Subject: Honing guide for chisels and plane irons

Hello,

We sell hand tools to woodworkers through a chain of dealers. Many customers can't hold a blade at a steady angle on a flat stone, and they give up on sharpening. We want a honing guide that carries the blade over the stone on a roller, with a quick way to set the angle and get it again next time. Please plan for about 6,000 a year.

It must take chisels from 6 mm wide and plane irons up to 67 mm, in thicknesses up to 10 mm. Bevels run from 15 to 50 degrees in steps of 5, each within 1 degree whatever the blade's thickness, and edges must come out square. At the usual 25 degrees, users also want a micro-bevel 1 to 2 degrees steeper without setting the blade again. Plane irons, mostly about 3 mm thick, get back bevels of 10 to 20 degrees as well.

Stones are 50 to 75 mm wide and used with water or oil, so everything gets wet and gritty. People press and push with up to 70 N, and the blade must not slip. All settings are made by hand without tools; fingers manage about 0.5 N m on a small grip. Anything that sticks out will be knocked or leaned on, so allow 90 N sideways.

With its setting gear in place the guide must fit a drawer compartment 180 mm long. Keep it under 650 g, because a heavy guide tires the hands. Threads should be ISO metric coarse.

We have our own machining, grinding, finishing and assembly. Around us are foundries of all kinds, forges, press shops, moulders, heat treaters, platers, and spring and fastener suppliers.

Regards,
Product manager, hand tools

---

**What fixes the angle**

Three things set the bevel: how far the edge stands ahead of the roller (D), how deep the roller's axis lies below the blade's back (h), and the roller's radius (R).

angle = atan(h/D) + asin(R/√(h² + D²))

The blade's back must therefore be the datum. If the underside were the datum, a blade 3 mm thicker would shift the angle by about 2° at the 25° setting, twice the tolerance.

I design for 80 N of hand load and a 100 N sideways knock, a little above the brief. Below, x is measured from the line of the clamp studs towards the edge.

**Layout choices**

| Question | Option | Result |
|---|---|---|
| Clamping | Jaws on the blade's sides | The angle depends on how the sides are ground; rejected |
| | Bar below, pulling the back up against a fixed jaw | Thickness drops out; chosen |
| Roller heights | One, at middle height | At 50° the edge is at x = 7 mm, under the carrier's dovetail, with no room for a stop; rejected |
| | Two, low and middle | The flattest back bevel makes the guide about 198 mm long; rejected |
| | Two, low and high | Only 7.3 mm of blade passes the high roller; a 10 mm blade at 15° needs the low one, and 188 mm of length; rejected |
| | Three | 162 mm long; chosen |
| Setting the edge | Measuring the projection | Slow, and 1 mm is about 1° at the steep end; rejected |
| | Jig with fence and indexed stop, removed for honing | Sets angle and squareness together; chosen |
| Micro-bevel | Moving the blade | Loses the setting; rejected |
| | Roller on an eccentric | Half a turn of a knob; chosen |

**Three steps on a 35° slope**

The blade carrier sits on a pad of the roller frame that slopes at 35°. One step of 10.5 mm moves the roller both down and forward. Its axis lies 28.1, 22.1 or 16.1 mm below the blade's back, and 14.2, 22.8 or 31.4 mm behind the studs.

A plain friction slot won't do: with the stop at one station, a 10.5 mm step takes 30° to 40°, so 1 mm of slip costs about 1°. Two ridges, 2 mm high, on the pad sit in two of four grooves in the carrier. An M6 locking screw holds them down. The user slackens it, lifts the carrier, moves it one groove and tightens.

**Thirteen stations**

The jig's plate hooks under the carrier's dovetail, and a loose jaw grips from above. The fence squares the blade. A pointer on the jaw, read against a width scale on the carrier, centres it. The stop's screw drops into one of thirteen dimples from x = 25 to 100 mm; the blade's edge lies 8.2 mm behind the dimple.

- Low roller: 25.4, 30.5, 35.4, 40.3, 45.1, 50.0 and 54.3°.
- Middle roller: 15.2, 20.2, 25.2, 30.3, 35.3 and 40.3°.
- High roller, for back bevels on a 3.2 mm iron: 10.0 to 20.0°.

**Holding the blade**

Two M5 studs stand 80 mm apart, leaving 75 mm clear; the frame's window is also 75 mm wide between its sides. The bar opens 12 mm. At 0.5 N m each nut pulls 500 N mm / (0.13 + 0.52 + 0.74 mm) = 360 N. The three terms are pitch, thread friction and washer friction, at a coefficient of 0.2. Two nuts give 720 N. On two oily faces at 0.1 that holds 144 N, against 80 N of push.

The bar has little room: stone in front, roller behind. It is cut away on both sides and is 9 mm deep at its middle. A 6 mm chisel bends it most, to an estimated 107 MPa, still to be tested. Zinc alloy ZA-8 yields at about 290 MPa.

**Roller and micro-bevel**

The roller is 17.5 mm across and 51.5 mm long, so that it steadies a narrow chisel and still suits a 50 mm stone. It runs on a brass sleeve with 0.04 mm of play; this plain bearing can be rinsed and oiled.

The sleeve's bore is 1.05 mm off centre, so half a turn lowers the roller by 2.1 mm. At 25° that adds 1.3° with the low roller and 1.5° with the middle one. A notch in the knob sits on a tooth of the frame under 5.7 N of spring force. Pulling 2.8 mm against 12.7 N frees it from the tooth, which reaches 2.1 mm into the notch.

The knob sticks out. 100 N at its end, 22.4 mm outside the lug, gives 2,240 N mm / 6.1 mm³ = 367 MPa in the shaft's 4 mm end. Soft 303 stainless would yield at about 240 MPa, so the shaft is hardened 420.

**Materials and processes at 6,000 a year**

Six pieces have ridges, pockets, lips or dimples that a die forms directly, and the volume suits dies. The two largest are aluminium, because zinc would more than double their mass.

| Piece | Material | Process and what it asks |
|---|---|---|
| Roller frame | A380 | Die-cast along the blade's way, so the window is open; lugs reamed in line; powder coated |
| Blade carrier | A380 | Die-cast; datum face (0.4 mm of stock) and dovetail milled in one set-up; powder coated |
| Clamp bar | ZA-8 | Die-cast with draft, stud holes drilled, powder coated |
| Jig plate, jaw, stop | ZA-8 | Die-cast, chrome plated; plate and stop tapped |
| Studs | 304 | Cold headed, thread and knurl rolled |
| Nuts, thumb screws, knob | 303 | Turned, knurled, polished |
| Roller | 303 | Bore and tread turned in one chucking |
| Eccentric | Brass C360 | Turned, then bored in offset jaws; nickel plated where it shows |
| Shaft | 420 | Turned, flats milled, hardened, ground |
| Spring | 301 | Coiled, stress relieved |
| Scales | PET film | Engraved and cut by laser, glued in recesses |

Bought: nylon washers for M5 and M6, M3 × 4 set screws, and a DIN 7993 A10 snap ring.

**Putting it together**

1. Slide the roller on the eccentric, fit the snap ring and seat the spring.
2. Hold this set between the lugs and pass the shaft through from the far side. Tighten the eccentric's set screw on its flat, then fit the knob and its screw.
3. Set the carrier on the ridges; add its label, washer and locking screw.
4. Press the studs in the bar, pass them up through the carrier, and add washers and nuts.
5. Glue the scale in the jig plate. Slide on the stop before the jaw, because a tab closes the plate's other end.
6. Slide the jig on the dovetail and check it with a gauge blade.

**Check against the brief**

- Widths 6 to 67 mm: met, 75 mm clear between the studs.
- Thickness 10 mm: met, 12 mm. With the middle roller the bar meets the stone above 9.4 mm at 35° and 6.2 mm at 40°; thick blades use the low roller there.
- 15 to 50° within 1°: met by geometry, worst error 0.5°. First castings are to be gauged.
- Square edges: to be tested.
- Micro-bevel at 25°: met, 1.3 to 1.5°.
- Back bevels 10 to 20°: met on a 3.2 mm iron. The iron is turned over, so its thickness counts again and h is 16.05 − 3.2 = 12.85 mm. At the 100 mm dimple D is 123.2 mm, which gives 5.95 + 4.05 = 10.0°; at the 37.6 mm dimple D is 60.8 mm, which gives 11.93 + 8.09 = 20.0°. Without the high roller's mark at the first and the dimple at the second, the range would be only 10.7 to 19.1°. A 4.8 mm iron reads 0.7 to 1.4° lower, which misses the 1° at 15 and 20°; there the 52.8 and 34.4 mm dimples give 15.0 and 19.6°, but the scale still needs high-roller marks for them.
- No slip at 70 N: 144 N calculated, to be tested.
- 90 N sideways: the shaft's 367 MPa, even doubled at its step, stays below the roughly 1,300 MPa at which hardened 420 yields; the aluminium lug is to be tested. The clamp nuts and thumb screws have yet to be worked out for this load. The jig gives way sooner: only friction holds it along its dovetail, about 28 N (140 N on each of two oily faces at 0.1), so it misses the 90 N: a knock can slide it and it must then be set again. That loses only the centring, which each new blade width needs anyway; the stop and fence move with the jig and keep angle and squareness. Either the dovetail gets a positive lock or the buyer must agree to the slip. A knock at its far end, 96 mm ahead of the dovetail, also twists it with up to 100 N × 96 mm = 9.6 N m; whether its grip on the dovetail stands that is to be tested, once the lips and screw are worked out and, if too weak, the grip widened.
- Stones, water and grit: the roller overhangs a 50 mm stone by 0.75 mm a side; the lugs clear a 75 mm one by 8.75 − 1.05 − 5.6 = 2.1 mm. The open bearing needs rinsing and oil; wear is to be tested.
- Hand settings and metric threads: met, M3 to M6; only assembly needs a key.
- Length 180 mm: met, 162 mm.
- Mass 650 g: met, 550 g.

Still open: the carrier's walls beside the nut seats are only about 1 mm thick; their stress under a knocked nut must be calculated, and the walls thickened if it is too high. The bar clears the roller by 0.4 mm when fully open on the low setting, and it drops out if both nuts come off. Zinc creeps, so narrow chisels shouldn't stay clamped for weeks; the creep at 107 MPa must be calculated, and the bar's material changed unless the buyer accepts that warning.

design.py (build123d, millimetres) builds the pieces and their assembly, and ends with product, the parts list, where each made piece names the folder of its shop programs. Its other words: bodies: what moves as one, the first standing still; joins: how the copies of a body hold; joints: a tree, each at 0 in the pose drawn; after: joints that move first; holds_by: the pair that keeps a setting, or hand, or load; lifted: off the floor for this move; flexible: thin and springy; stops: copies that meet at the end of a range; springs: their two ends; order: each copy with the way it comes from, and how far; show: about six seconds of the product at work; comes_out: pulls right out; carries: the load of its use; yearly: how many are made in a year; spec: the ratings, loads, sizes and flows of such a product; turn: leaves its place by turning. Part 1 of 2:

FILE: design.py
"""Roller honing guide for chisels and plane irons, with its angle registration jig."""
import math

from build123d import *


# In the guide's coordinates the blade's back lies on z = 0, the studs stand on x = 0, and the edge points to +x.
SLOPE, RANGE_PITCH = 35, 10.5  # the deck steps down the frame's pad in three ranges
SIN, COS, TAN = (f(math.radians(SLOPE)) for f in (math.sin, math.cos, math.tan))
PAD_X, PAD_Z = -38, 25.2
PAD = Plane((PAD_X, 0, PAD_Z), x_dir=(COS, 0, -SIN), z_dir=(SIN, 0, COS))  # x runs down the slope from the locking screw
DRAFT, ROOT_R, ZINC_ROOT_R = 2, 0.5, 0.3

# Blade carrier
JAW_FRONT, JAW_REAR, JAW_H, JAW_HALF, JAW_SLANT = 6.8, -9.6, 9.5, 48, 11
STUD_Y, STUD_HOLE = 40, 5.6  # wide enough for the bar to tilt on a tapered blade
SEAT_W, SEAT_Z = 10.8, 2.8
DOVE_FRONT, DOVE_LOW, DOVE_HIGH, DOVE_ANGLE = 10.6, 3.4, 6.7, 14
DOVE_HALF, DOVE_TAPER, DOVE_CHAMFER = 45, 7, 1.4
DOVE_RAMP, DOVE_RAMP_L = 1, 5  # lead-in on both flanks at each end
DECK_H, DECK_REAR, DECK_HALF, DECK_CORNER, DECK_EDGE, DECK_DRAFT = 9.5, -12.3, 30.5, 11, 1.8, 6
CROWN_HALF, THUMB_H, THUMB_R = 12.3, 7.2, 36
BROW_X, BROW_HALF, TIP_X, TIP_Y, WING_ANGLE, WING_DRAFT, WING_BLEND = -8.9, 10.6, 0.5, 20.9, 27, 10, 3
SLOT_W, SLOT_WALL = 6.6, 4  # clearance for M6
CORE_W, CORE_RIB, CORE_PITCH, CORE_DEEP = 6.5, 3, 16, 6  # pockets under the jaw
TICK_PITCH, TICKS, TICK_DEEP = 25.4 / 16, 23, 0.3  # a tick for each 1/8 inch of blade width
INCH_TICK, QUARTER_TICK, EIGHTH_TICK = 4, 2.6, 1.6
STRIP_L, STRIP_W, STRIP_R, STRIP_X, STRIP_Y = 26, 4.6, 1, 10.5, 8.8
FILM, LABEL_GAP, ENGRAVE = 0.5, 0.3, 0.3
MILL_STOCK = 0.4

# Roller frame
PARTING_X, FRAME_HALF, FRAME_FOOT, SHOULDER_R, FOOT_R, FRAME_EDGE = -48, 43.7, -23.7, 14.5, 13, 1.5
FRAME_BACK, FRAME_WAIST, FRAME_AHEAD, PAD_FRONT = -54.7, -39.3, -24, 11
PAD_HALF, PAD_STEP = 30, 0.4
WINDOW_HALF, WINDOW_FLOOR, WINDOW_FRONT, WINDOW_REAR, PAD_WALL = 37.5, -8.3, -29, -58, 5.5
SILL_FRONT, SILL_WALL = -43, 4  # the bar behind the roller
SHAFT_X, SHAFT_Z = -31.4, -17.1
LUG_IN, LUG_OUT, LUG_R = 31, 34.2, 5.6
TOOTH_W = 3.7
RIDGE_L, RIDGE_W, RIDGE_H, RIDGE_ANGLE = 46, 8.2, 2, 32  # flanks flat enough to leave the die
BOSS_D, BOSS_H = 10.4, 3.5

# Clamp bar and its studs
BAR_HALF, BAR_REAR, BAR_FRONT, BAR_END = 47, -7.6, 6, 6
BAR_DEEP, BAR_BOW, BAR_LIP, BAR_SLOPE = 9, 5.5, 3, 30  # fully open it clears the stone at 30 degrees in range 2
BAR_CLEAR = 0.4  # from the roller, fully open in range 1
BAR_CORE_X, BAR_CORE_W, BAR_CORE_PITCH, BAR_CORE_DEEP = -4.6, 4, 22, 4  # narrow pockets leave two broad lands, which grip the blade and bear the bending
STUD_L, STUD_NECK_D, STUD_BORE, STUD_GRIP, STUD_HEAD_D, STUD_HEAD_H = 24.5, 5.2, 5.1, 3, 8, 1.5
OPENING = 12  # the nuts then still hold 5 mm of thread

# Roller
ROLLER_D, ROLLER_L, ROLLER_BORE, ROLLER_EDGE = 17.5, 51.5, 10, 0.4
RECESS_D = 12.4
FLANGE_RECESS, RING_RECESS = 4.2, 2
THROW, SLEEVE_L, FLANGE_D, FLANGE_L = 1.05, 55.5, 11.8, 3.5
CUP_D, CUP_DEEP = 7.2, 2.5  # the spring's seat in the flange
RING_WIRE, RING_GAP = 0.8, 2  # DIN 7993 A10
SHAFT_D, JOURNAL_D, SHAFT_END, SHAFT_DOME, RUN = 5, 4, 39, 1.5, 0.04
FLAT_DEEP, SLEEVE_FLAT, KNOB_FLAT, PULL, END_FLOAT = 0.5, 3.2, 5.5, 2.8, 0.3
SET_SCREW_L = 4  # ISO 4026 M3 in A2, with a locking patch
KNOB_D, KNOB_KNURL, KNOB_DOME, KNOB_NECK_D, KNOB_NECK_L, KNOB_FLARE, KNOB_FLARE_R = 12.2, 7.2, 2, 9.2, 13, 3, 4
KNOB_BORE_L, KNOB_SCREW_AT, KNOB_GAP = 18.5, 16, 0.2  # the shaft's end seats on the bore's flat bottom
MARK_D, MARK_DEEP, MARK_ANGLE = 1.2, 0.1, 24  # a drilled dot on the dome, up for the main bevel
NOTCH_W, NOTCH_DEEP = 4, 2.1
SPRING_D, SPRING_WIRE, SPRING_COILS, SPRING_FREE = 6.9, 0.7, 3.5, 10.5

# Jig: y is measured from the plate's middle
JIG_Y, JIG_OFF = -1.5, 68  # where it is set on the dovetail, and how far it slides to come off
PLATE_START, PLATE_END, PLATE_HALF, PLATE_T = JAW_FRONT + 0.05, 107, 19.3, 4.5
FENCE_W, FENCE_H = 4, 4
BLADE_GAP = 0.2  # the plate stands clear, so that the blade seats on the carrier alone
GROOVE_W, GROOVE_DEEP = 5.5, 0.8  # the stop's nose runs in it, so that no edge slips over the nose
TAB_L, TAB_T, TAB_H = 8.5, 1.5, 3.4
POST_X, POST_D, POST_H = 15, 8, 3.7  # carries the jig screw's thread
KEY_L, KEY_W = 6.1, 12.4  # shoulders on the post, which the jaw's heel bears against and the stop slides past
DIMPLE_Y, DIMPLE_D, DIMPLE_DEEP = 12.5, 3.3, 1
STATIONS = {25: "21", 29: "1", 31.7: "2", 34.4: "1", 37.6: "3", 40.6: "321", 48.6: "31", 52.8: "2", 59: "31", 70.6: "32", 73.6: "1", 92.4: "3", 100: "32"}  # x: the ranges read there
TICK_REACH, TICK_BREAK, SCALE_TICK_W = {"3": 3.2, "2": 9.8, "1": 15.7}, 2.8, 1
SCALE_L, SCALE_W, SCALE_R, SCALE_X, SCALE_Y = 83.4, 24, 5, 63.3, -3.4
CAP_REAR, CAP_RIDGE, CAP_FRONT, CAP_UNDER, CAP_TOP, CAP_FALL, HEEL_W, LIP_W = 7.5, 11.5, 20, 8.6, 12.6, 1, 3, 2
HEEL_LAND, HEEL_RELIEF = 0.8, 0.7  # only the heel's outer edge bears, which leaves more of the screw's force for the lip
STOP_X, STOP_W, STOP_WALL, STOP_TOP, STOP_PLAY, STOP_POINT, STOP_CHAMFER = 73.6, 9.4, 5, 9.8, 0.3, 6, 2.7
STOP_ROOT_R = 0.7  # back and floor are STOP_WALL thick, and carry the screw's force round these corners
STOP_NOSE, NOSE_W = 8.2, 5  # the face that the blade's edge meets, bevel up or down

# Thumb screws and nuts
HEAD_D, HEAD_KNURL, HEAD_DOME = 16, 6.2, 3.2
KNURL_PITCH, KNURL_DEEP, KNURL_ANGLE = 1.2, 0.25, 30
NUT_NECK_D, NUT_NECK_L, NUT_SINK_D = 9.5, 9.3, 5.8
NUT_LEAD_D = 5.4
LOCK_NECK_D, LOCK_NECK_L, LOCK_SHANK = 12, 1.8, 16
JIG_NECK_D, JIG_NECK_L, JIG_SHANK = 9, 7.3, 12
SMALL_D, SMALL_KNURL, SMALL_DOME, SMALL_NECK_D, SMALL_NECK_L, SMALL_SHANK = 10.5, 4.6, 1.4, 6.5, 2, 8
POINT = 1.25  # the stop screw's cone
WASHERS = {5: (5.3, 10, 1), 6: (6.4, 12, 1.6)}  # nylon
PITCH = {3: 0.5, 4: 0.7, 5: 0.8, 6: 1}  # ISO metric coarse

BOSS_RAMP = BOSS_H / math.tan(math.radians(RIDGE_ANGLE - 2))
FENCE_Y = PLATE_HALF - FENCE_W
STOP_BOTTOM = -FENCE_H - STOP_PLAY - STOP_WALL
SLEEVE_Y = -ROLLER_L / 2 + FLANGE_RECESS - FLANGE_L - END_FLOAT / 2
RING_AT = ROLLER_L / 2 - RING_RECESS + (RING_WIRE + END_FLOAT) / 2 - SLEEVE_Y
SLEEVE_SCREW_AT = SLEEVE_L - 3
KNOB_Y, KNOB_L = -LUG_OUT - KNOB_GAP, KNOB_NECK_L + KNOB_KNURL + KNOB_DOME
SHAFT_Y = KNOB_Y - KNOB_BORE_L
SHAFT_L, SHAFT_STEP = SHAFT_END - SHAFT_Y, PULL - LUG_IN - SHAFT_Y
FLATS = [(1, SHAFT_D, SLEEVE_Y + SLEEVE_SCREW_AT - SHAFT_Y, SLEEVE_FLAT), (-1, JOURNAL_D, KNOB_BORE_L - KNOB_SCREW_AT, KNOB_FLAT)]  # side, diameter, place, length
NUT_H = NUT_NECK_L + HEAD_KNURL + HEAD_DOME
STOP_SCREW_Z = PLATE_T + (4 - DIMPLE_D) / 2 - POINT + SMALL_SHANK  # its cone sits in a dimple
UP = (Align.CENTER, Align.CENTER, Align.MIN)
CUP_Y = SLEEVE_Y + CUP_DEEP
SPRING_FITTED = CUP_Y + LUG_IN - 0.06


def tan(degrees):
    return math.tan(math.radians(degrees))


def on_pad(along, up):
    """The (x, z) of a point given down the pad's slope and above it."""
    return PAD_X + along * COS + up * SIN, PAD_Z - along * SIN + up * COS


def pad_z(x, up=0):
    return PAD_Z - (x - PAD_X) * TAN + up / COS


def both_sides(points):
    """A closed outline from its half at positive y."""
    return [*points, *[(x, -y) for x, y in reversed(points)]]


def prism(points, half=60):
    """An (x, z) outline drawn across y."""
    with BuildPart() as solid:
        with BuildSketch(Plane.XZ):
            Polygon(*points, align=None)
        extrude(amount=half, both=True)
    return solid.part


def under_dovetail(x):
    return DOVE_LOW - (x - JAW_FRONT) * tan(DOVE_ANGLE)


def over_dovetail(x):
    return DOVE_HIGH + (x - JAW_FRONT) * tan(DOVE_ANGLE)


def dovetail_root():
    """The (y, z) outline of the dovetail at the jaw's front. Its flanks close in at both ends, and so lift the jig's loose jaw on."""
    end = DOVE_HALF - 0.5
    half = [(end - DOVE_RAMP_L, DOVE_HIGH), (end, DOVE_HIGH - DOVE_RAMP), (end, DOVE_LOW + DOVE_RAMP), (end - DOVE_RAMP_L, DOVE_LOW)]
    return [*[(-y, z) for y, z in reversed(half)], *half]


def below_carrier(face=0):
    """All that lies under the jaw's face and the deck."""
    return prism([(40, face), (JAW_REAR + 0.5, face), (JAW_REAR, pad_z(JAW_REAR)), (-75, pad_z(-75)), (-75, -30), (40, -30)], 80)


def deck():
    """The sloping deck: a flat crown between two thumb hollows that run out in points on the jaw."""
    sink = JAW_H * tan(WING_DRAFT)
    with BuildPart() as body:
        with BuildSketch(PAD) as plan:
            with Locations((DECK_REAR, 0)):
                Rectangle(65, 2 * DECK_HALF, align=(Align.MIN, Align.CENTER))
            fillet(plan.vertices().group_by(Axis.X)[0], DECK_CORNER)
        extrude(amount=DECK_H + 1, taper=DECK_DRAFT)
        with BuildSketch(Plane(PAD.origin, x_dir=(0, 1, 0), z_dir=PAD.x_dir)) as hollows:
            with BuildLine():
                hollow = RadiusArc((CROWN_HALF, DECK_H), (DECK_HALF + 1, THUMB_H), -THUMB_R)
                Polyline(hollow @ 1, (DECK_HALF + 1, 2 * DECK_H), (0, 2 * DECK_H), (0, DECK_H), hollow @ 0)
            make_face()
            fillet([v for v in hollows.vertices() if abs(v.X - CROWN_HALF) < 0.01], 2)
            mirror(about=Plane.YZ)
        extrude(amount=60, both=True, mode=Mode.SUBTRACT)
        with BuildSketch() as wings:
            Polygon(*both_sides([(BROW_X, BROW_HALF), (TIP_X, TIP_Y), (TIP_X - 70, TIP_Y + 70 * tan(WING_ANGLE))]), align=None)
            fillet([v for v in wings.vertices() if abs(v.Y) < TIP_Y], 5)
            offset(amount=sink, kind=Kind.INTERSECTION)
        extrude(amount=45, taper=WING_DRAFT, mode=Mode.INTERSECT)
        fillet([e for e in body.edges() if e.geom_type == GeomType.LINE and abs(e.center().Y) > DECK_HALF - 2 and e.length < 12], 14)
        top = [f for f in body.faces() if f.normal_at().dot(PAD.z_dir) > 0.9]
        rim = [e for f in top for e in f.edges() if sum(e in g.edges() for g in top) == 1]
        fillet(rim, DECK_EDGE)
    return body.part


def slot_loft(rows):
    """A solid that rises from the pad through slots: height, rear and front centre, width."""
    with BuildPart() as solid:
        for up, rear, front, wide in rows:
            with BuildSketch(PAD.offset(up)):
                with Locations(((rear + front) / 2, 0)):
                    SlotCenterToCenter(front - rear, wide)
        loft(ruled=True)
    return solid.part


def ridge(k, play=0, high=RIDGE_H):
    """The k-th ridge down the pad; with play, its groove."""
    with BuildPart() as rib:
        for up in (-0.1, high):
            with BuildSketch(PAD.offset(up)):
                with Locations(((k - 0.5) * RANGE_PITCH, 0)):
                    SlotCenterToCenter(RIDGE_L - RIDGE_W + 10 * play, RIDGE_W + 2 * (play - up / tan(RIDGE_ANGLE)), rotation=90)
        loft(ruled=True)
    return rib.part


def pockets(x, z, wide, pitch, count, deep):
    """Cored pockets in a row along y, from a face at z."""
    with BuildPart() as room:
        with BuildSketch(Plane.XY.offset(z)):
            with Locations((x, 0)), GridLocations(0, pitch, 1, count):
                RectangleRounded(wide, pitch - CORE_RIB, 1.8)
        extrude(amount=deep, taper=6)
        fillet(room.edges().group_by(Axis.Z)[-1 if deep > 0 else 0], 1)
    return room.part


def make_blade_carrier(cast=False):
    """Jaw, dovetail and deck. As cast it has stock on the jaw's face and a plain rib for the dovetail."""
    front, rear, face = JAW_FRONT + MILL_STOCK + 0.15, JAW_REAR - 0.2, -MILL_STOCK
    wing = TIP_Y + (TIP_X - rear) * tan(WING_ANGLE) + 0.5
    with BuildPart() as carrier:
        with BuildSketch(Plane.XY.offset(face)) as plan:
            Polygon(*both_sides([(front, JAW_HALF), (rear, JAW_HALF - (front - JAW_REAR) * tan(JAW_SLANT)), (rear, wing), (rear - 8, wing)]), align=None)
            fillet([v for v in plan.vertices() if abs(v.Y) > DECK_HALF], 1.5)
            fillet([v for v in plan.vertices() if abs(v.Y) < DECK_HALF and v.X > rear - 1], WING_BLEND)
        extrude(amount=JAW_H - face, taper=1.5)
        fillet(carrier.edges().group_by(Axis.Z)[-1], 0.6)
        add(deck())
        fillet([e for e in carrier.edges() if abs(e.center().Z - JAW_H) < 0.01 and abs(e.center().Y) < DECK_HALF and BROW_X - 0.1 < e.center().X < TIP_X], 1.2)
        crest = over_dovetail(DOVE_FRONT) + 0.2
        for z, back in ((face, 0), (crest - DOVE_CHAMFER, 0.25), (crest, 0.25 + DOVE_CHAMFER)):
            with BuildSketch(Plane.XY.offset(z)):
                end, nose = DOVE_HALF - back / 2, DOVE_FRONT - back
                Polygon(*both_sides([(JAW_FRONT - 0.6, end), (nose - 1.4, end), (nose, end - DOVE_TAPER)]), align=None)
        loft(ruled=True)
        add(below_carrier(face), mode=Mode.SUBTRACT)
        roof, travel = DECK_H - SLOT_WALL, 2 * RANGE_PITCH
        add([ridge(k, 0.04, RIDGE_H + 0.3) for k in range(4)], mode=Mode.SUBTRACT)
        channel = slot_loft([(-0.3, -BOSS_RAMP, travel + roof * tan(SLOPE + 6), BOSS_D + 1), (roof, 0, travel, BOSS_D + 0.2)])
        add(channel.fillet(0.6, channel.edges().group_by(Axis(PAD.origin, PAD.z_dir))[-1]), mode=Mode.SUBTRACT)  # the boss runs here
        add(slot_loft([(roof, 0, travel, SLOT_W), (DECK_H, -SLOT_WALL * tan(SLOPE + 4), travel + 0.1, SLOT_W + 0.5)]), mode=Mode.SUBTRACT)
        with BuildSketch(PAD.offset(DECK_H)):
            with Locations((STRIP_X, STRIP_Y)):
                RectangleRounded(STRIP_L + 2, STRIP_W + 0.8, 1.5)
        with BuildSketch(PAD.offset(DECK_H - FILM)):
            with Locations((STRIP_X, STRIP_Y)):
                RectangleRounded(STRIP_L + 2 * LABEL_GAP, STRIP_W + 2 * LABEL_GAP, 1.3)
        loft(mode=Mode.SUBTRACT)
        add(pockets((JAW_FRONT + JAW_REAR) / 2, face, CORE_W, CORE_PITCH, 4, CORE_DEEP), mode=Mode.SUBTRACT)
        for side in (1, -1):
            with BuildSketch(Plane.XY.offset(SEAT_Z)):
                SlotCenterPoint((-8 * tan(JAW_SLANT), side * (STUD_Y + 8)), (0, side * STUD_Y), SEAT_W)
            seat = extrude(amount=JAW_H, taper=-3, mode=Mode.PRIVATE)
            add(seat.fillet(ROOT_R, seat.edges().group_by(Axis.Z)[0]), mode=Mode.SUBTRACT)
            with Locations((0, side * STUD_Y, face)):
                Cone(STUD_HOLE / 2, STUD_HOLE / 2 + 0.25, SEAT_Z - face, align=UP, mode=Mode.SUBTRACT)
        for k in range(1, TICKS + 1):
            long = INCH_TICK if k % 8 == 0 else QUARTER_TICK if k % 2 == 0 else EIGHTH_TICK
            with Locations((JAW_FRONT + 1, k * TICK_PITCH, JAW_H)):
                Box(long + 1, *[TICK_DEEP * math.sqrt(2)] * 2, rotation=(45, 0, 0), align=(Align.MAX, Align.CENTER, Align.CENTER), mode=Mode.SUBTRACT)
        if not cast:
            with BuildSketch(Plane.YZ.offset(JAW_FRONT)):
                Polygon(*dovetail_root()[::-1], align=None)
            dovetail = extrude(amount=6, taper=-DOVE_ANGLE, mode=Mode.PRIVATE)
            x = DOVE_FRONT + 1
            add(prism([(-12, 0), (-12, -2), (x, -2), (x, JAW_H + 1), (JAW_FRONT, JAW_H + 1), (JAW_FRONT, 0)]) - dovetail, mode=Mode.SUBTRACT)
    return carrier.part


def ring_loft(rows):
    """A solid along x through rounded sections: x, half width, bottom, top, lower and upper corner radius."""
    with BuildPart() as solid:
        for x, half, low, high, low_r, high_r in rows:
            with BuildSketch(Plane.YZ.offset(x)) as section:
                with Locations((0, low)):
                    Rectangle(2 * half, high - low, align=(Align.CENTER, Align.MIN))
                fillet(section.vertices().group_by(Axis.Y)[0], low_r)
                fillet(section.vertices().group_by(Axis.Y)[-1], high_r)
        loft(ruled=True)
    return solid.part


def frame_side():
    """The ring's outline seen along the roller: a bowed back and a front that falls away behind the roller."""
    with BuildPart() as solid:
        with BuildSketch(Plane.XZ.offset(-50)):
            with BuildLine():
                back = ThreePointArc((PARTING_X, 36), (FRAME_BACK, 2), (PARTING_X - 1.8, -26))
                front = Spline(on_pad(PAD_FRONT, 6), on_pad(PAD_FRONT, -10), (FRAME_WAIST, -1), (SILL_FRONT + 0.3, -14), (SILL_FRONT - 1, -26))
                Line(back @ 0, front @ 0)
                Line(back @ 1, front @ 1)
            make_face()
        extrude(amount=100, dir=(0, -1, 0))
    return solid.part


def frame_window():
    """The blade's way through the frame, which also hollows the pad from behind."""
    roof = pad_z(PARTING_X, -PAD_WALL)
    rows = (WINDOW_FRONT, pad_z(WINDOW_FRONT, -PAD_WALL), 6.5), (PARTING_X, roof, 9.5), (WINDOW_REAR, roof + 0.4, 9.5)
    return ring_loft([(x, WINDOW_HALF + (WINDOW_FRONT - x) * tan(1.5), WINDOW_FLOOR - (WINDOW_FRONT - x) * tan(1.5), high, 3, r) for x, high, r in rows])


def lug():
    """The far lug, which sweeps into the ring on both sides."""
    root, foot = SILL_FRONT - 2, SILL_FRONT - SHAFT_X - 0.5
    with BuildPart() as ear:
        with BuildSketch(Plane.XZ):
            with BuildLine():
                nose = CenterArc((SHAFT_X, SHAFT_Z), LUG_R, -88, 169)
                Polyline(nose @ 1, (root, WINDOW_FLOOR - 1), (root, FRAME_FOOT + 0.4), nose @ 0)
            make_face()
        extrude(amount=FRAME_HALF, dir=(0, 1, 0))
        with BuildSketch(Plane((SHAFT_X, 0, SHAFT_Z)).rotated((0, 7, 0)).offset(-15)) as plan:
            outer, inner = ([(x, y + side * x * tan(1)) for x in (foot, 9)] for y, side in ((LUG_OUT, -1), (LUG_IN, 1)))
            Polygon(*inner, *outer[::-1], (foot, LUG_OUT + 8), (foot - 5, LUG_OUT + 8), (foot - 5, LUG_IN - 4), (foot, LUG_IN - 4), align=None)
            fillet(plan.vertices().sort_by_distance(outer[0])[0], 7)
            fillet(plan.vertices().sort_by_distance(inner[0])[0], 3)
        extrude(amount=30, mode=Mode.INTERSECT)
        add(ring_loft([(x, FRAME_HALF - less, FRAME_FOOT + less - 0.5, 0, FOOT_R - 1, 1) for x, less in ((root - 1, 0.7), (FRAME_AHEAD, 1.2))]), mode=Mode.INTERSECT)
    return ear.part

def make_roller_frame(cast=False):
    """The ring that carries the roller. As cast its lugs and boss have no holes."""
    top, lean = pad_z(PARTING_X), (FRAME_AHEAD - PARTING_X) * tan(1.5)
    with BuildPart() as frame:
        add(ring_loft([(FRAME_BACK - 1, FRAME_HALF - 2, FRAME_FOOT + 2, top - 3, FOOT_R - 2, SHOULDER_R - 2),
                       (PARTING_X, FRAME_HALF, FRAME_FOOT, top, FOOT_R, SHOULDER_R),
                       (FRAME_AHEAD, FRAME_HALF - lean, FRAME_FOOT + lean, pad_z(FRAME_AHEAD), FOOT_R, SHOULDER_R)]))
        add(frame_side(), mode=Mode.INTERSECT)
        add(frame_window(), mode=Mode.SUBTRACT)
        fillet([e for f in frame.faces() if f.inner_wires() for e in f.edges()], FRAME_EDGE)
        with BuildSketch(Plane(PAD.origin, x_dir=(0, 1, 0), z_dir=PAD.x_dir)):
            with BuildLine():
                shoulder = TangentArc((PAD_HALF, -PAD_STEP), (PAD_HALF + 8, -2.2), tangent=(1, -0.05))
                Polyline(shoulder @ 1, (PAD_HALF + 8, 1), (PAD_HALF - 0.5, 1), shoulder @ 0)
            make_face()
            mirror(about=Plane.YZ)
        extrude(amount=20, both=True, mode=Mode.SUBTRACT)  # the pad stands a little above the shoulders
        hollow = ring_loft([(x, WINDOW_HALF - 1.5 + wider, FRAME_FOOT + SILL_WALL + 0.5 - wider, 5, FOOT_R - 5, 2) for x, wider in ((SILL_FRONT - SILL_WALL, 0), (WINDOW_REAR, 0.6))])
        add(hollow.fillet(0.8, hollow.edges().group_by(Axis.X)[-1]), mode=Mode.SUBTRACT)
        add([ear := lug(), ear.mirror(Plane.XZ)])
        with BuildSketch(Plane((SHAFT_X - 3, -LUG_OUT + 0.03, SHAFT_Z), x_dir=(0, 0, 1), z_dir=(-1, -tan(1), 0))):
            SlotOverall(2 * (KNOB_GAP + NOTCH_DEEP), TOOTH_W, rotation=90)
        extrude(amount=10)
        add([ridge(0), ridge(1), slot_loft([(-0.1, -BOSS_RAMP, 0, BOSS_D), (BOSS_H, -0.1, 0, BOSS_D - 0.4)])])
        if not cast:
            with Locations(PAD):
                Cylinder(3, 2 * PAD_WALL + 1, mode=Mode.SUBTRACT)
            for side, d in ((-1, JOURNAL_D), (1, SHAFT_D)):
                with Locations((SHAFT_X, side * LUG_IN, SHAFT_Z)):
                    Cylinder(d / 2, 20, rotation=(90, 0, 0), mode=Mode.SUBTRACT)
    return frame.part


def bar_side(y):
    """How deep the bar's belly hangs at y."""
    return BAR_DEEP - (BAR_DEEP - BAR_END) * (y / BAR_HALF) ** 2


def make_clamp_bar(cast=False):
    """Deepest and widest at its middle, cut away in front to clear the stone and behind to clear the roller. As cast its stud holes are shut."""
    with BuildPart() as bar:
        with BuildSketch() as plan:
            with BuildLine():
                back = ThreePointArc((BAR_REAR, BAR_HALF - 0.5), (BAR_REAR - BAR_BOW, 0), (BAR_REAR, 0.5 - BAR_HALF))
                Polyline(back @ 1, (BAR_FRONT, -BAR_HALF - 1), (BAR_FRONT, BAR_HALF + 1), back @ 0)
            make_face()
            fillet(plan.vertices(), 1.2)
        extrude(amount=BAR_DEEP + 1, dir=(0, 0, -1), taper=DRAFT)
        with BuildSketch(Plane.YZ):
            with BuildLine():
                belly = ThreePointArc(*[(y, -bar_side(y)) for y in (-50, 0, 50)])
                Polyline(belly @ 1, (50, 1), (-50, 1), belly @ 0)
            make_face()
        extrude(amount=15, both=True, mode=Mode.INTERSECT)
        add(prism([*[(BAR_FRONT + x, x * tan(BAR_SLOPE) - BAR_LIP) for x in (1, -15)], (BAR_FRONT + 1, -20)]), mode=Mode.SUBTRACT)
        with Locations((SHAFT_X + 2 * RANGE_PITCH * COS, 0, SHAFT_Z - 2 * RANGE_PITCH * SIN + OPENING)):
            Cylinder(ROLLER_D / 2 + THROW + BAR_CLEAR, 2 * BAR_HALF, rotation=(90, 0, 0), mode=Mode.SUBTRACT)
        add(pockets(BAR_CORE_X, 0, BAR_CORE_W, BAR_CORE_PITCH, 3, -BAR_CORE_DEEP), mode=Mode.SUBTRACT)
        with Locations(*[(0, side * STUD_Y, -STUD_GRIP) for side in (1, -1)]):
            Cone(STUD_HEAD_D / 2 + 0.6, STUD_HEAD_D / 2 + 0.25, 5, align=(Align.CENTER, Align.CENTER, Align.MAX), mode=Mode.SUBTRACT)
            if not cast:
                Cylinder(STUD_BORE / 2, STUD_GRIP, align=UP, mode=Mode.SUBTRACT)
    return bar.part


def turned(points):
    """A round piece from its (radius, z) outline. A third number is the radius of the arc that ends there, negative if hollow."""
    with BuildPart() as piece:
        with BuildSketch(Plane.XZ):
            with BuildLine():
                for a, b in zip(points, points[1:] + points[:1]):
                    RadiusArc(a[:2], b[:2], -b[2]) if len(b) > 2 else Line(a[:2], b)
            make_face()
        revolve(axis=Axis.Z)
    return piece.part


def tube(bore, d, length):
    with BuildPart() as ring:
        Cylinder(d / 2, length, align=UP)
        Hole(bore / 2)
    return ring.part


def knurled(points):
    """A turned piece with a diamond knurl on the band under its dome."""
    start, (r, end) = points[-3][1], points[-2]
    count, rows = round(2 * math.pi * r / KNURL_PITCH), round(2 * (end - start) * tan(KNURL_ANGLE) / KNURL_PITCH)
    step = (end - start) / rows
    with BuildPart() as diamond:
        for x, size in ((r - KNURL_DEEP - 0.05, 0.94), (r, 0.2)):
            with BuildSketch(Plane.YZ.offset(x)):
                wide, long = size * math.pi * (r - KNURL_DEEP) / count, size * step
                Polygon((wide, 0), (0, long), (-wide, 0), (0, -long), align=None)
        loft(ruled=True)
    with BuildPart() as piece:
        add(turned(points))
        add(Pos(0, 0, start - 1) * tube(2 * (r - KNURL_DEEP), 2 * r + 1, end - start + 2), mode=Mode.SUBTRACT)
        add([Pos(0, 0, start + row * step) * Rot(0, 0, (k + row / 2) * 360 / count) * diamond.part for row in range(1, rows) for k in range(count)])
    return piece.part


def dome_radius(d, rise):
    return (d * d / 4 + rise * rise) / (2 * rise)


def dome(d, rim, rise):
    return [(d / 2, rim), (0, rim + rise, dome_radius(d, rise))]


def head(neck_d, neck_l, d, knurl, rise):
    """Neck, band and dome, from the bearing face up."""
    return [(neck_d / 2, 0), (neck_d / 2, neck_l), (d / 2 - 0.5, neck_l), (d / 2, neck_l + 0.5), *dome(d, neck_l + knurl, rise)]


def shank(d, length, point, end=0):
    return [(0, -length), (d / 2 - point, -length), (d / 2, point - length), (d / 2, end)]


LOCKING_SCREW = shank(6, LOCK_SHANK, 0.7) + head(LOCK_NECK_D, LOCK_NECK_L, HEAD_D, HEAD_KNURL, HEAD_DOME)
JIG_SCREW = shank(5, JIG_SHANK, 0.6) + head(JIG_NECK_D, JIG_NECK_L, HEAD_D, HEAD_KNURL, HEAD_DOME)
STOP_SCREW = shank(4, SMALL_SHANK, POINT) + head(SMALL_NECK_D, SMALL_NECK_L, SMALL_D, SMALL_KNURL, SMALL_DOME)
STUD = shank(5, STUD_L, 0.5, -STUD_GRIP) + [(STUD_NECK_D / 2, 0.4 - STUD_GRIP), (STUD_NECK_D / 2, 0), (STUD_HEAD_D / 2, 0), (STUD_HEAD_D / 2, STUD_HEAD_H - 0.3),
                                           (STUD_HEAD_D / 2 - 0.3, STUD_HEAD_H), (0, STUD_HEAD_H)]
NUT = head(NUT_NECK_D, NUT_NECK_L, HEAD_D, HEAD_KNURL, HEAD_DOME)
KNOB = [(KNOB_NECK_D / 2, 0), (KNOB_NECK_D / 2, KNOB_NECK_L - KNOB_FLARE), (KNOB_D / 2, KNOB_NECK_L, -KNOB_FLARE_R), *dome(KNOB_D, KNOB_NECK_L + KNOB_KNURL, KNOB_DOME)]
MARK = Pos(0, 0, KNOB_L - dome_radius(KNOB_D, KNOB_DOME)) * Rot(0, -MARK_ANGLE, 0) * Pos(0, 0, dome_radius(KNOB_D, KNOB_DOME))


def make_locking_screw():
    return knurled(LOCKING_SCREW)


def make_jig_screw():
    return knurled(JIG_SCREW)


def make_stop_screw():
    return knurled(STOP_SCREW)


def make_stud():
    """Its knurled neck is pressed into the bar."""
    return turned(STUD)


def make_clamp_nut():
    with BuildPart() as nut:
        add(knurled([(0, 0), *NUT]))
        with Locations((0, 0, NUT_H)):
            CounterSinkHole(2.5, NUT_SINK_D / 2, counter_sink_angle=90)
        Cone(NUT_LEAD_D / 2, 0, NUT_LEAD_D / 2, align=UP, mode=Mode.SUBTRACT)
    return nut.part


def make_roller():
    """Solid stainless steel; it runs oiled on the brass eccentric."""
    with BuildPart() as roller:
        Cylinder(ROLLER_D / 2, ROLLER_L)
        chamfer(roller.edges().filter_by(GeomType.CIRCLE), ROLLER_EDGE)
        Hole(ROLLER_BORE / 2)
        for side, deep in ((-1, FLANGE_RECESS), (1, RING_RECESS)):
            with Locations((0, 0, side * ROLLER_L / 2)):
                Cylinder(RECESS_D / 2, 2 * deep, mode=Mode.SUBTRACT)
    return roller.part


def make_eccentric():
    """The roller's axle. Its bore and the spring's seat lie THROW off centre; the set screw goes through the thick side."""
    r = (ROLLER_BORE - RUN) / 2
    with BuildPart() as sleeve:
        add(turned([(0, 0), (FLANGE_D / 2, 0), (FLANGE_D / 2, FLANGE_L), (r, FLANGE_L), (r, SLEEVE_L - 0.4), (r - 0.4, SLEEVE_L), (0, SLEEVE_L)]))
        with Locations((0, 0, RING_AT)):
            Torus(ROLLER_BORE / 2 + 0.1, 0.5, mode=Mode.SUBTRACT)
        with Locations((-THROW, 0, 0)):
            Cylinder(SHAFT_D / 2, SLEEVE_L, align=UP, mode=Mode.SUBTRACT)
            Cylinder(CUP_D / 2, CUP_DEEP, align=UP, mode=Mode.SUBTRACT)
        with Locations((-THROW, 0, SLEEVE_SCREW_AT)):
            Cylinder(1.5, 2 * r, rotation=(0, 90, 0), align=UP, mode=Mode.SUBTRACT)
    return sleeve.part


def make_shaft():
    """The step meets the near lug when the knob is pulled. A flat lies under each set screw; the eccentric's is just as long as its screw is wide, and so places it."""
    r, thin = (SHAFT_D - RUN) / 2, (JOURNAL_D - RUN) / 2
    with BuildPart() as shaft:
        add(turned([(0, 0), (thin - 0.3, 0), (thin, 0.3), (thin, SHAFT_STEP), (r - 0.2, SHAFT_STEP), (r, SHAFT_STEP + 0.4), *dome(2 * r, SHAFT_L - SHAFT_DOME, SHAFT_DOME)]))
        for side, d, place, long in FLATS:
            with Locations((side * (d / 2 - FLAT_DEEP + 1), 0, place)):
                Box(2, SHAFT_D, long, mode=Mode.SUBTRACT)
    return shaft.part


def make_bevel_knob():
    """Four round notches in its end take the lug's tooth."""
    with BuildPart() as knob:
        add(knurled([(0, 0), *KNOB]))
        Cylinder(JOURNAL_D / 2, KNOB_BORE_L, align=UP, mode=Mode.SUBTRACT)
        add(MARK * turned([(0, -MARK_DEEP - MARK_D / 2 * tan(31)), (MARK_D / 2, -MARK_DEEP), (MARK_D / 2, 1), (0, 1)]), mode=Mode.SUBTRACT)
        with BuildSketch(Plane.XZ, Plane.YZ):
            SlotOverall(2 * NOTCH_DEEP, NOTCH_W, rotation=90)
        extrude(amount=KNOB_D, both=True, mode=Mode.SUBTRACT)
        with Locations((0, 0, KNOB_SCREW_AT)):
            Cylinder(1.5, KNOB_D, rotation=(0, 90, 0), align=UP, mode=Mode.SUBTRACT)
    return knob.part


def make_jig_plate(cast=False):
    """Its fence squares the blade, and its lip hooks under the dovetail. As cast the post's hole is only cored."""
    step, hook = DOVE_FRONT + 0.2, [(x, under_dovetail(x) - BLADE_GAP) for x in (0, DOVE_FRONT + 0.2)]
    with BuildPart() as plate:
        with BuildSketch() as plan:
            with Locations((PLATE_START, 0)):
                Rectangle(PLATE_END - PLATE_START, 2 * PLATE_HALF, align=(Align.MIN, Align.CENTER))
        extrude(amount=PLATE_T, taper=1.5)
        with BuildSketch():
            with Locations((PLATE_END, PLATE_HALF)):
                Rectangle(PLATE_END - PLATE_START, FENCE_W, align=Align.MAX)
        extrude(amount=-FENCE_H, taper=1.5)
        with BuildSketch(Plane.YZ) as groove:
            with Locations((FENCE_Y, 0)):
                Trapezoid(GROOVE_W, GROOVE_DEEP, 88.5, align=(Align.MAX, Align.MIN))
            fillet(groove.vertices().group_by(Axis.Y)[-1], ZINC_ROOT_R)
        extrude(amount=PLATE_END + 1, mode=Mode.SUBTRACT)
        with BuildSketch(Plane.XY.offset(PLATE_T)):
            with Locations((PLATE_END - PLATE_T * tan(1.5), PLATE_HALF - PLATE_T * tan(1.5))):
                Rectangle(TAB_T, TAB_L, align=Align.MAX)
        extrude(amount=TAB_H, taper=1.5)
        chamfer(plate.edges().filter_by(Axis.X).group_by(Axis.Z)[-1].sort_by(Axis.Y)[0], 1.5)
        with BuildSketch(Plane.XY.offset(PLATE_T)):
            with Locations((CAP_FRONT - HEEL_W, 0)):
                RectangleRounded(KEY_L, KEY_W, 0.8, align=(Align.MAX, Align.CENTER))
        extrude(amount=POST_H, taper=DRAFT)
        with Locations((POST_X, 0, PLATE_T)):
            Cone(POST_D / 2, POST_D / 2 - POST_H * tan(DRAFT), POST_H, align=UP)
        fillet([e for e in plate.edges().filter_by_position(Axis.Z, PLATE_T - 0.1, PLATE_T + 0.1) if abs(e.center().X - POST_X) < POST_D], ZINC_ROOT_R)
        add(prism([*hook, (step + 0.1, PLATE_T + 1), (0, PLATE_T + 1)]), mode=Mode.SUBTRACT)
        fillet(plate.edges().sort_by_distance((step, 0, hook[1][1]))[0], ZINC_ROOT_R)
        with BuildSketch(Plane.XY.offset(PLATE_T - FILM)):
            with Locations((SCALE_X, SCALE_Y)):
                RectangleRounded(SCALE_L + 2 * LABEL_GAP, SCALE_W + 2 * LABEL_GAP, SCALE_R + LABEL_GAP)
        extrude(amount=FILM, taper=-20, mode=Mode.SUBTRACT)
        with Locations(*[(x, DIMPLE_Y, PLATE_T - DIMPLE_DEEP) for x in STATIONS]):
            Cone(DIMPLE_D / 2 - DIMPLE_DEEP, DIMPLE_D / 2, DIMPLE_DEEP, align=UP, mode=Mode.SUBTRACT)
        with Locations((POST_X, 0, 0)):
            if cast:
                Cone(1.45, 1.85, PLATE_T + POST_H, align=UP, mode=Mode.SUBTRACT)
            else:
                Cylinder(2.5, PLATE_T + POST_H, align=UP, mode=Mode.SUBTRACT)
    return plate.part


def make_jig_jaw():
    """Rocks on its heel and presses its lip on the dovetail. The pointer stands in line with the fence."""
    with BuildPart() as jaw:
        with BuildSketch(Plane.XY.offset(CAP_UNDER)) as plan:
            with Locations((CAP_REAR, 0)):
                Rectangle(CAP_FRONT - CAP_REAR, 2 * PLATE_HALF, align=(Align.MIN, Align.CENTER))
            fillet(plan.vertices().group_by(Axis.X)[0], 1.2)
            Polygon((JAW_FRONT + 0.15, FENCE_Y), (CAP_REAR + 0.2, FENCE_Y - 0.9), (CAP_REAR + 0.2, FENCE_Y + 0.9), align=None)
        extrude(amount=CAP_TOP - CAP_UNDER, taper=1.5)
        add(prism([(CAP_RIDGE, CAP_TOP), (CAP_RIDGE - 0.8, CAP_TOP - 0.5), (JAW_FRONT, CAP_TOP - CAP_FALL), (JAW_FRONT, CAP_TOP)]), mode=Mode.SUBTRACT)
        chamfer(jaw.edges().group_by(Axis.Z)[-1].sort_by(Axis.X)[-1], 0.5)
        with BuildSketch(Plane.XY.offset(CAP_UNDER)):
            with Locations((CAP_FRONT - HEEL_W / 2, 0)):
                Rectangle(HEEL_W, 2 * PLATE_HALF)
            with Locations((POST_X, 0)):
                Circle(POST_D / 2 + 0.15, mode=Mode.SUBTRACT)
            with Locations((CAP_REAR + LIP_W / 2, 0)):
                Rectangle(LIP_W, 2 * PLATE_HALF - 2.4)
        extrude(amount=PLATE_T - CAP_UNDER, taper=DRAFT)
        fillet([e for e in jaw.edges().filter_by(Axis.Y).filter_by_position(Axis.Z, CAP_UNDER - 0.1, CAP_UNDER + 0.1) if CAP_REAR + 1 < e.center().X < CAP_FRONT - HEEL_W + 0.1], ZINC_ROOT_R)
        add(prism([(CAP_FRONT - HEEL_LAND, PLATE_T), (CAP_FRONT - HEEL_W, PLATE_T + HEEL_RELIEF), (CAP_FRONT - HEEL_W, PLATE_T)]), mode=Mode.SUBTRACT)
        add(prism([(x, over_dovetail(x) - BLADE_GAP) for x in (JAW_FRONT, DOVE_FRONT)] + [(DOVE_FRONT, 0), (JAW_FRONT, 0)]), mode=Mode.SUBTRACT)
        with Locations((POST_X, 0, CAP_UNDER)):
            Cone(2.75, 2.95, CAP_TOP - CAP_UNDER, align=UP, mode=Mode.SUBTRACT)
    return jaw.part


def make_blade_stop(cast=False):
    """Wraps the plate's edge and fence; the blade's edge meets its nose. As cast it has no hole."""
    side, inner = PLATE_HALF + STOP_PLAY / 2, FENCE_Y - STOP_PLAY / 2
    back, floor, roof, tip = side + STOP_WALL, -FENCE_H - STOP_PLAY, PLATE_T + STOP_PLAY, DIMPLE_Y - STOP_POINT
    web, bottom, crest = inner - NOSE_W, STOP_BOTTOM, GROOVE_DEEP - ZINC_ROOT_R
    nose = [(inner, floor), (inner, crest), (inner - ZINC_ROOT_R, GROOVE_DEEP), (web + ZINC_ROOT_R, GROOVE_DEEP), (web, crest), (web, bottom + 0.5), (web + 0.5, bottom)]
    corners = [(side, roof), (side, floor), (inner, floor)]
    with BuildPart() as stop:
        with BuildSketch(Plane.YZ) as section:
            Polygon((tip, roof), *corners[:2], *nose, (back - 1.5, bottom), (back, bottom + 1.5), (back, STOP_TOP - STOP_CHAMFER), (back - STOP_CHAMFER, STOP_TOP),
                    (tip + 3, STOP_TOP), (tip, roof + 1.5), align=None)
            fillet([section.vertices().sort_by_distance(corner)[0] for corner in corners], STOP_ROOT_R)
        extrude(amount=STOP_W / 2, both=True, taper=1)
        with BuildSketch(Plane.YZ):
            Polygon(*nose[1:], (inner, bottom), align=None)
        extrude(amount=-STOP_NOSE, taper=1)
        with BuildSketch(Plane.XY.offset(PLATE_T)):
            with BuildLine():
                cheek = RadiusArc((1.1, tip + 1.4), (STOP_W / 2, tip + 4.5), -4)
                Polyline(cheek @ 1, (STOP_W, tip + 4.5), (STOP_W, tip - 0.2), (0.1, tip - 0.2), cheek @ 0)
            make_face()
            mirror(about=Plane.YZ)
        extrude(amount=STOP_TOP, mode=Mode.SUBTRACT)
        if not cast:
            with Locations((0, DIMPLE_Y, PLATE_T)):
                Cylinder(2, STOP_TOP, align=UP, mode=Mode.SUBTRACT)
    return stop.part


def scale_ticks():
    """(x, from y, to y) of each tick on the angle scale: the longer it reaches, the steeper its range."""
    for x, ranges in STATIONS.items():
        start = 0.4
        for name in ranges:
            yield x - SCALE_X, SCALE_W / 2 - start, SCALE_W / 2 - TICK_REACH[name]
            start = TICK_REACH[name] + TICK_BREAK


def range_ticks():
    return [(k * RANGE_PITCH - STRIP_X, 1.6, -1.6) for k in range(3)]


def label(length, width, corner, ticks):
    with BuildPart() as film:
        with BuildSketch():
            RectangleRounded(length, width, corner)
        extrude(amount=FILM)
        for x, a, b in ticks:
            with Locations((x, (a + b) / 2, FILM)):
                Box(SCALE_TICK_W, a - b, 2 * ENGRAVE, mode=Mode.SUBTRACT)
    return film.part


def make_angle_scale():
    return label(SCALE_L, SCALE_W, SCALE_R, scale_ticks())


def make_range_label():
    return label(STRIP_L, STRIP_W, STRIP_R, range_ticks())

def make_spring():
    return tube(SPRING_D - 2 * SPRING_WIRE, SPRING_D, SPRING_FITTED)


def make_nut_washer():
    return tube(*WASHERS[5])


def make_lock_washer():
    return tube(*WASHERS[6])


def make_snap_ring():
    gap = math.degrees(2 * math.asin(RING_GAP / ROLLER_BORE))
    with BuildPart() as ring:
        Torus(ROLLER_BORE / 2, RING_WIRE / 2, major_angle=360 - gap, rotation=(0, 0, gap / 2))
    return ring.part


def make_set_screw():
    with BuildPart() as screw:
        add(turned([*shank(3, SET_SCREW_L, 0.35), (0, 0)]))
        with BuildSketch():
            RegularPolygon(0.75, 6, major_radius=False)
        extrude(amount=-1.5, mode=Mode.SUBTRACT)
    return screw.part


REACH, RISE = STOP_X + STOP_W / 2 - SHAFT_X, BLADE_GAP + STOP_BOTTOM + STOP_W / 2 * tan(1) - SHAFT_Z - THROW
TILT = math.degrees(math.atan2(RISE, REACH) + math.asin(ROLLER_D / 2 / math.hypot(REACH, RISE)))
GUIDE = Pos(SHAFT_X, 0, ROLLER_D / 2) * Rot(0, TILT, 0) * Pos(-SHAFT_X, 0, -SHAFT_Z - THROW)
DECK = GUIDE * PAD.location
JIG = GUIDE * Pos(0, JIG_Y, BLADE_GAP)
AXLE = GUIDE * Plane((SHAFT_X, 0, SHAFT_Z), x_dir=(0, 0, 1), z_dir=(0, 1, 0)).location  # z along the shaft, x toward the roller's axis
NUTS = [GUIDE * Pos(0, side * STUD_Y) for side in (-1, 1)]


def at(place, x=0, y=0, z=0):
    return [round(v, 4) for v in (place * Pos(x, y, z)).position]


def way(place, x=0, y=0, z=0):
    return [round(v, 6) for v in (place * Pos(x, y, z)).position - place.position]


def made(folder, material, finish, *threads):
    return {"folder": folder, "material": material, "finish": finish, "threads": list(threads)}


def thread(male, d, start, end):
    return {"male": male, "d": d, "pitch": PITCH[d], "from": list(start), "to": list(end)}


def screw_joint(name, on, place, d, engaged):
    """A thumb screw or nut, from tight until it leaves its thread."""
    return {"name": name, "type": "screw", "on": on, "moves": name, "at": at(place), "axis": way(place, z=1), "pitch": PITCH[d],
            "range": [0, 360 * math.ceil(engaged / PITCH[d])], "comes_out": True}


A380, STAINLESS, WIRE, HARD, BLACK = "aluminium A380", "stainless steel 303", "stainless steel 304", "stainless steel 420", "#262628 paint"
BRASS, SPRING_STEEL = "brass C360", "stainless spring steel 301"
ZINC = "zinc"  # zinc-aluminium alloy ZA-8
NUT_ENGAGED, NUTS_OPEN = STUD_L - STUD_GRIP - SEAT_Z - WASHERS[5][2], 360 * OPENING / PITCH[5]
LIFT = RIDGE_H + 0.5
CARRIER_RANGE = [(6 - SLOT_W) / 2, 2 * RANGE_PITCH + (SLOT_W - 6) / 2]
STOP_RANGE = [CAP_FRONT + STOP_W / 2 - STOP_X, PLATE_END - 0.15 - TAB_T - STOP_W / 2 - STOP_X]

product = {
    "name": "Honing guide with angle registration jig",
    "yearly": 6000,
    "pieces": {
        "Roller frame": made("roller_frame", A380, BLACK, thread(False, 6, at(PAD.location, z=BOSS_H), at(PAD.location, z=-PAD_WALL))),
        "Blade carrier": made("blade_carrier", A380, BLACK),
        "Clamp bar": made("clamp_bar", ZINC, BLACK),
        "Stud": made("stud", WIRE, "stainless steel", thread(True, 5, (0, 0, -STUD_GRIP - 1), (0, 0, -STUD_L))),
        "Clamp nut": made("clamp_nut", STAINLESS, "polished stainless steel", thread(False, 5, (0, 0, 0), (0, 0, NUT_H))),
        "Locking screw": made("locking_screw", STAINLESS, "polished stainless steel", thread(True, 6, (0, 0, -2 * PITCH[6]), (0, 0, -LOCK_SHANK))),
        "Roller": made("roller", STAINLESS, "stainless steel"),
        "Eccentric": made("eccentric", BRASS, "nickel", thread(False, 3, (SHAFT_D / 2 - THROW, 0, SLEEVE_SCREW_AT), (ROLLER_BORE / 2, 0, SLEEVE_SCREW_AT))),
        "Shaft": made("shaft", HARD, "stainless steel"),  # hardened and ground
        "Bevel knob": made("bevel_knob", STAINLESS, "polished stainless steel", thread(False, 3, (JOURNAL_D / 2, 0, KNOB_SCREW_AT), (KNOB_D / 2, 0, KNOB_SCREW_AT))),
        "Spring": made("spring", SPRING_STEEL, "stainless steel"),
        "Jig plate": made("jig_plate", ZINC, "chrome", thread(False, 5, (POST_X, 0, 0), (POST_X, 0, PLATE_T + POST_H))),
        "Jig jaw": made("jig_jaw", ZINC, "chrome"),
        "Jig screw": made("jig_screw", STAINLESS, "polished stainless steel", thread(True, 5, (0, 0, -2 * PITCH[5]), (0, 0, -JIG_SHANK))),
        "Blade stop": made("blade_stop", ZINC, "chrome", thread(False, 4, (0, DIMPLE_Y, PLATE_T + STOP_PLAY), (0, DIMPLE_Y, STOP_TOP))),
        "Stop screw": made("stop_screw", STAINLESS, "polished stainless steel", thread(True, 4, (0, 0, -2 * PITCH[4]), (0, 0, -SMALL_SHANK))),
        "Angle scale": made("angle_scale", "PET", "black plastic"),
        "Range label": made("range_label", "PET", "black plastic"),
        "Nut washer": {"bought": "NYLON M5"},
        "Lock washer": {"bought": "NYLON M6"},
        "Set screw": {"bought": "ISO4026 M3x4", "finish": "stainless steel"},
        "Snap ring": {"bought": "round wire snap ring DIN 7993 A10, on a shaft 10, wire 0.8", "material": "stainless spring steel 301", "finish": "stainless steel", "grams": 0.12, "flexible": True},
    },
    "bodies": {
        "frame": ["Roller frame-1"],
        "locking screw": ["Locking screw-1"],
        "washer": ["Lock washer-1"],
        "carrier": ["Blade carrier-1", "Range label-1", "Nut washer-1", "Nut washer-2"],
        "near nut": ["Clamp nut-1"],
        "far nut": ["Clamp nut-2"],
        "bar": ["Clamp bar-1", "Stud-1", "Stud-2"],
        "axle": ["Shaft-1", "Eccentric-1", "Bevel knob-1", "Snap ring-1", "Set screw-1", "Set screw-2"],
        "roller": ["Roller-1"],
        "jig": ["Jig plate-1", "Angle scale-1"],
        "jig jaw": ["Jig jaw-1"],
        "jig screw": ["Jig screw-1"],
        "stop": ["Blade stop-1"],
        "stop screw": ["Stop screw-1"],
    },
    "joins": [["Stud-1", "Clamp bar-1", "press"], ["Stud-2", "Clamp bar-1", "press"], ["Snap ring-1", "Eccentric-1", "snap"],
              ["Angle scale-1", "Jig plate-1", "glue"], ["Range label-1", "Blade carrier-1", "glue"]],
    "joints": [
        screw_joint("locking screw", "frame", DECK, 6, LOCK_SHANK - DECK_H - WASHERS[6][2] + BOSS_H),
        # The hand lifts the carrier, with the washer on it, off the ridges; it then runs on the screw and boss, and can swing about them
        {"name": "lift", "type": "slide", "on": "frame", "moves": "washer", "at": at(DECK), "axis": way(DECK, z=1), "range": [0, LIFT], "after": {"locking screw": 360 * LIFT / PITCH[6]},
         "holds_by": ["Locking screw-1", "Lock washer-1"], "lifted": True},
        {"name": "range", "type": "slide", "on": "washer", "moves": "carrier", "at": at(DECK), "axis": way(DECK, x=-1), "range": CARRIER_RANGE,
         "after": {"locking screw": 360 * LIFT / PITCH[6], "lift": LIFT}, "holds_by": ["Blade carrier-1", "Roller frame-1"], "lifted": True},
        screw_joint("near nut", "bar", NUTS[0], 5, NUT_ENGAGED),
        screw_joint("far nut", "bar", NUTS[1], 5, NUT_ENGAGED),
        # The nuts stay on their washers and draw the studs up by turns; the bar can tilt a little, and binds if one nut runs far ahead
        {"name": "clamp", "type": "slide", "on": "carrier", "moves": "bar", "at": at(GUIDE), "axis": way(GUIDE, z=1), "range": [-OPENING, 0], "lifted": True,
         "after": {"near nut": NUTS_OPEN, "far nut": NUTS_OPEN}, "holds_by": ["Clamp nut-1", "Stud-1"]},
        {"name": "knob", "type": "turn-slide", "on": "frame", "moves": "axle", "at": at(AXLE), "axis": way(AXLE, z=-1), "range": {"slide": [0, PULL], "turn": [0, 360]},
         "after": {"knob.slide": PULL}, "holds_by": ["Bevel knob-1", "Roller frame-1"], "lifted": True},
        {"name": "roller", "type": "hinge", "on": "axle", "moves": "roller", "at": at(AXLE, THROW), "axis": way(AXLE, z=1)},
        screw_joint("jig screw", "jig", JIG * Pos(POST_X), 5, JIG_SHANK - CAP_TOP + PLATE_T + POST_H),
        # The jaw rocks on its heel as well as rising, and comes off once its screw is out
        {"name": "jig jaw", "type": "slide", "on": "jig", "moves": "jig jaw", "at": at(JIG, POST_X), "axis": way(JIG, z=1), "range": [0, PITCH[5]], "after": {"jig screw": 360},
         "holds_by": ["Jig screw-1", "Jig jaw-1"]},
        {"name": "width", "type": "slide", "on": "carrier", "moves": "jig", "at": at(JIG, DOVE_FRONT), "axis": way(JIG, y=1), "range": [-JIG_OFF, JIG_OFF], "comes_out": True,
         "after": {"jig screw": 360, "jig jaw": PITCH[5]}, "holds_by": ["Jig jaw-1", "Blade carrier-1"], "lifted": True},
        screw_joint("stop screw", "stop", JIG * Pos(STOP_X, DIMPLE_Y), 4, STOP_TOP - STOP_SCREW_Z + SMALL_SHANK),
        {"name": "angle", "type": "slide", "on": "jig", "moves": "stop", "at": at(JIG, STOP_X, DIMPLE_Y), "axis": way(JIG, x=1),
         "range": STOP_RANGE, "after": {"stop screw": 720}, "holds_by": ["Stop screw-1", "Jig plate-1"], "lifted": True},
    ],
    "stops": [{"joint": "clamp", "at": 0, "between": ["Clamp bar-1", "Blade carrier-1"]},
              {"joint": "knob.slide", "at": 0, "between": ["Bevel knob-1", "Roller frame-1"]}, {"joint": "knob.slide", "at": PULL, "between": ["Shaft-1", "Roller frame-1"]},
              {"joint": "range", "at": CARRIER_RANGE[0], "between": ["Blade carrier-1", "Locking screw-1"]}, {"joint": "range", "at": CARRIER_RANGE[1], "between": ["Blade carrier-1", "Locking screw-1"]},
              {"joint": "angle", "at": STOP_RANGE[0], "between": ["Blade stop-1", "Jig jaw-1"]}, {"joint": "angle", "at": STOP_RANGE[1], "between": ["Blade stop-1", "Jig plate-1"]}],
    "springs": [{"copy": "Spring-1", "from": ["frame", at(AXLE, z=CUP_Y - SPRING_FITTED)], "to": ["axle", at(AXLE, z=CUP_Y)]}],
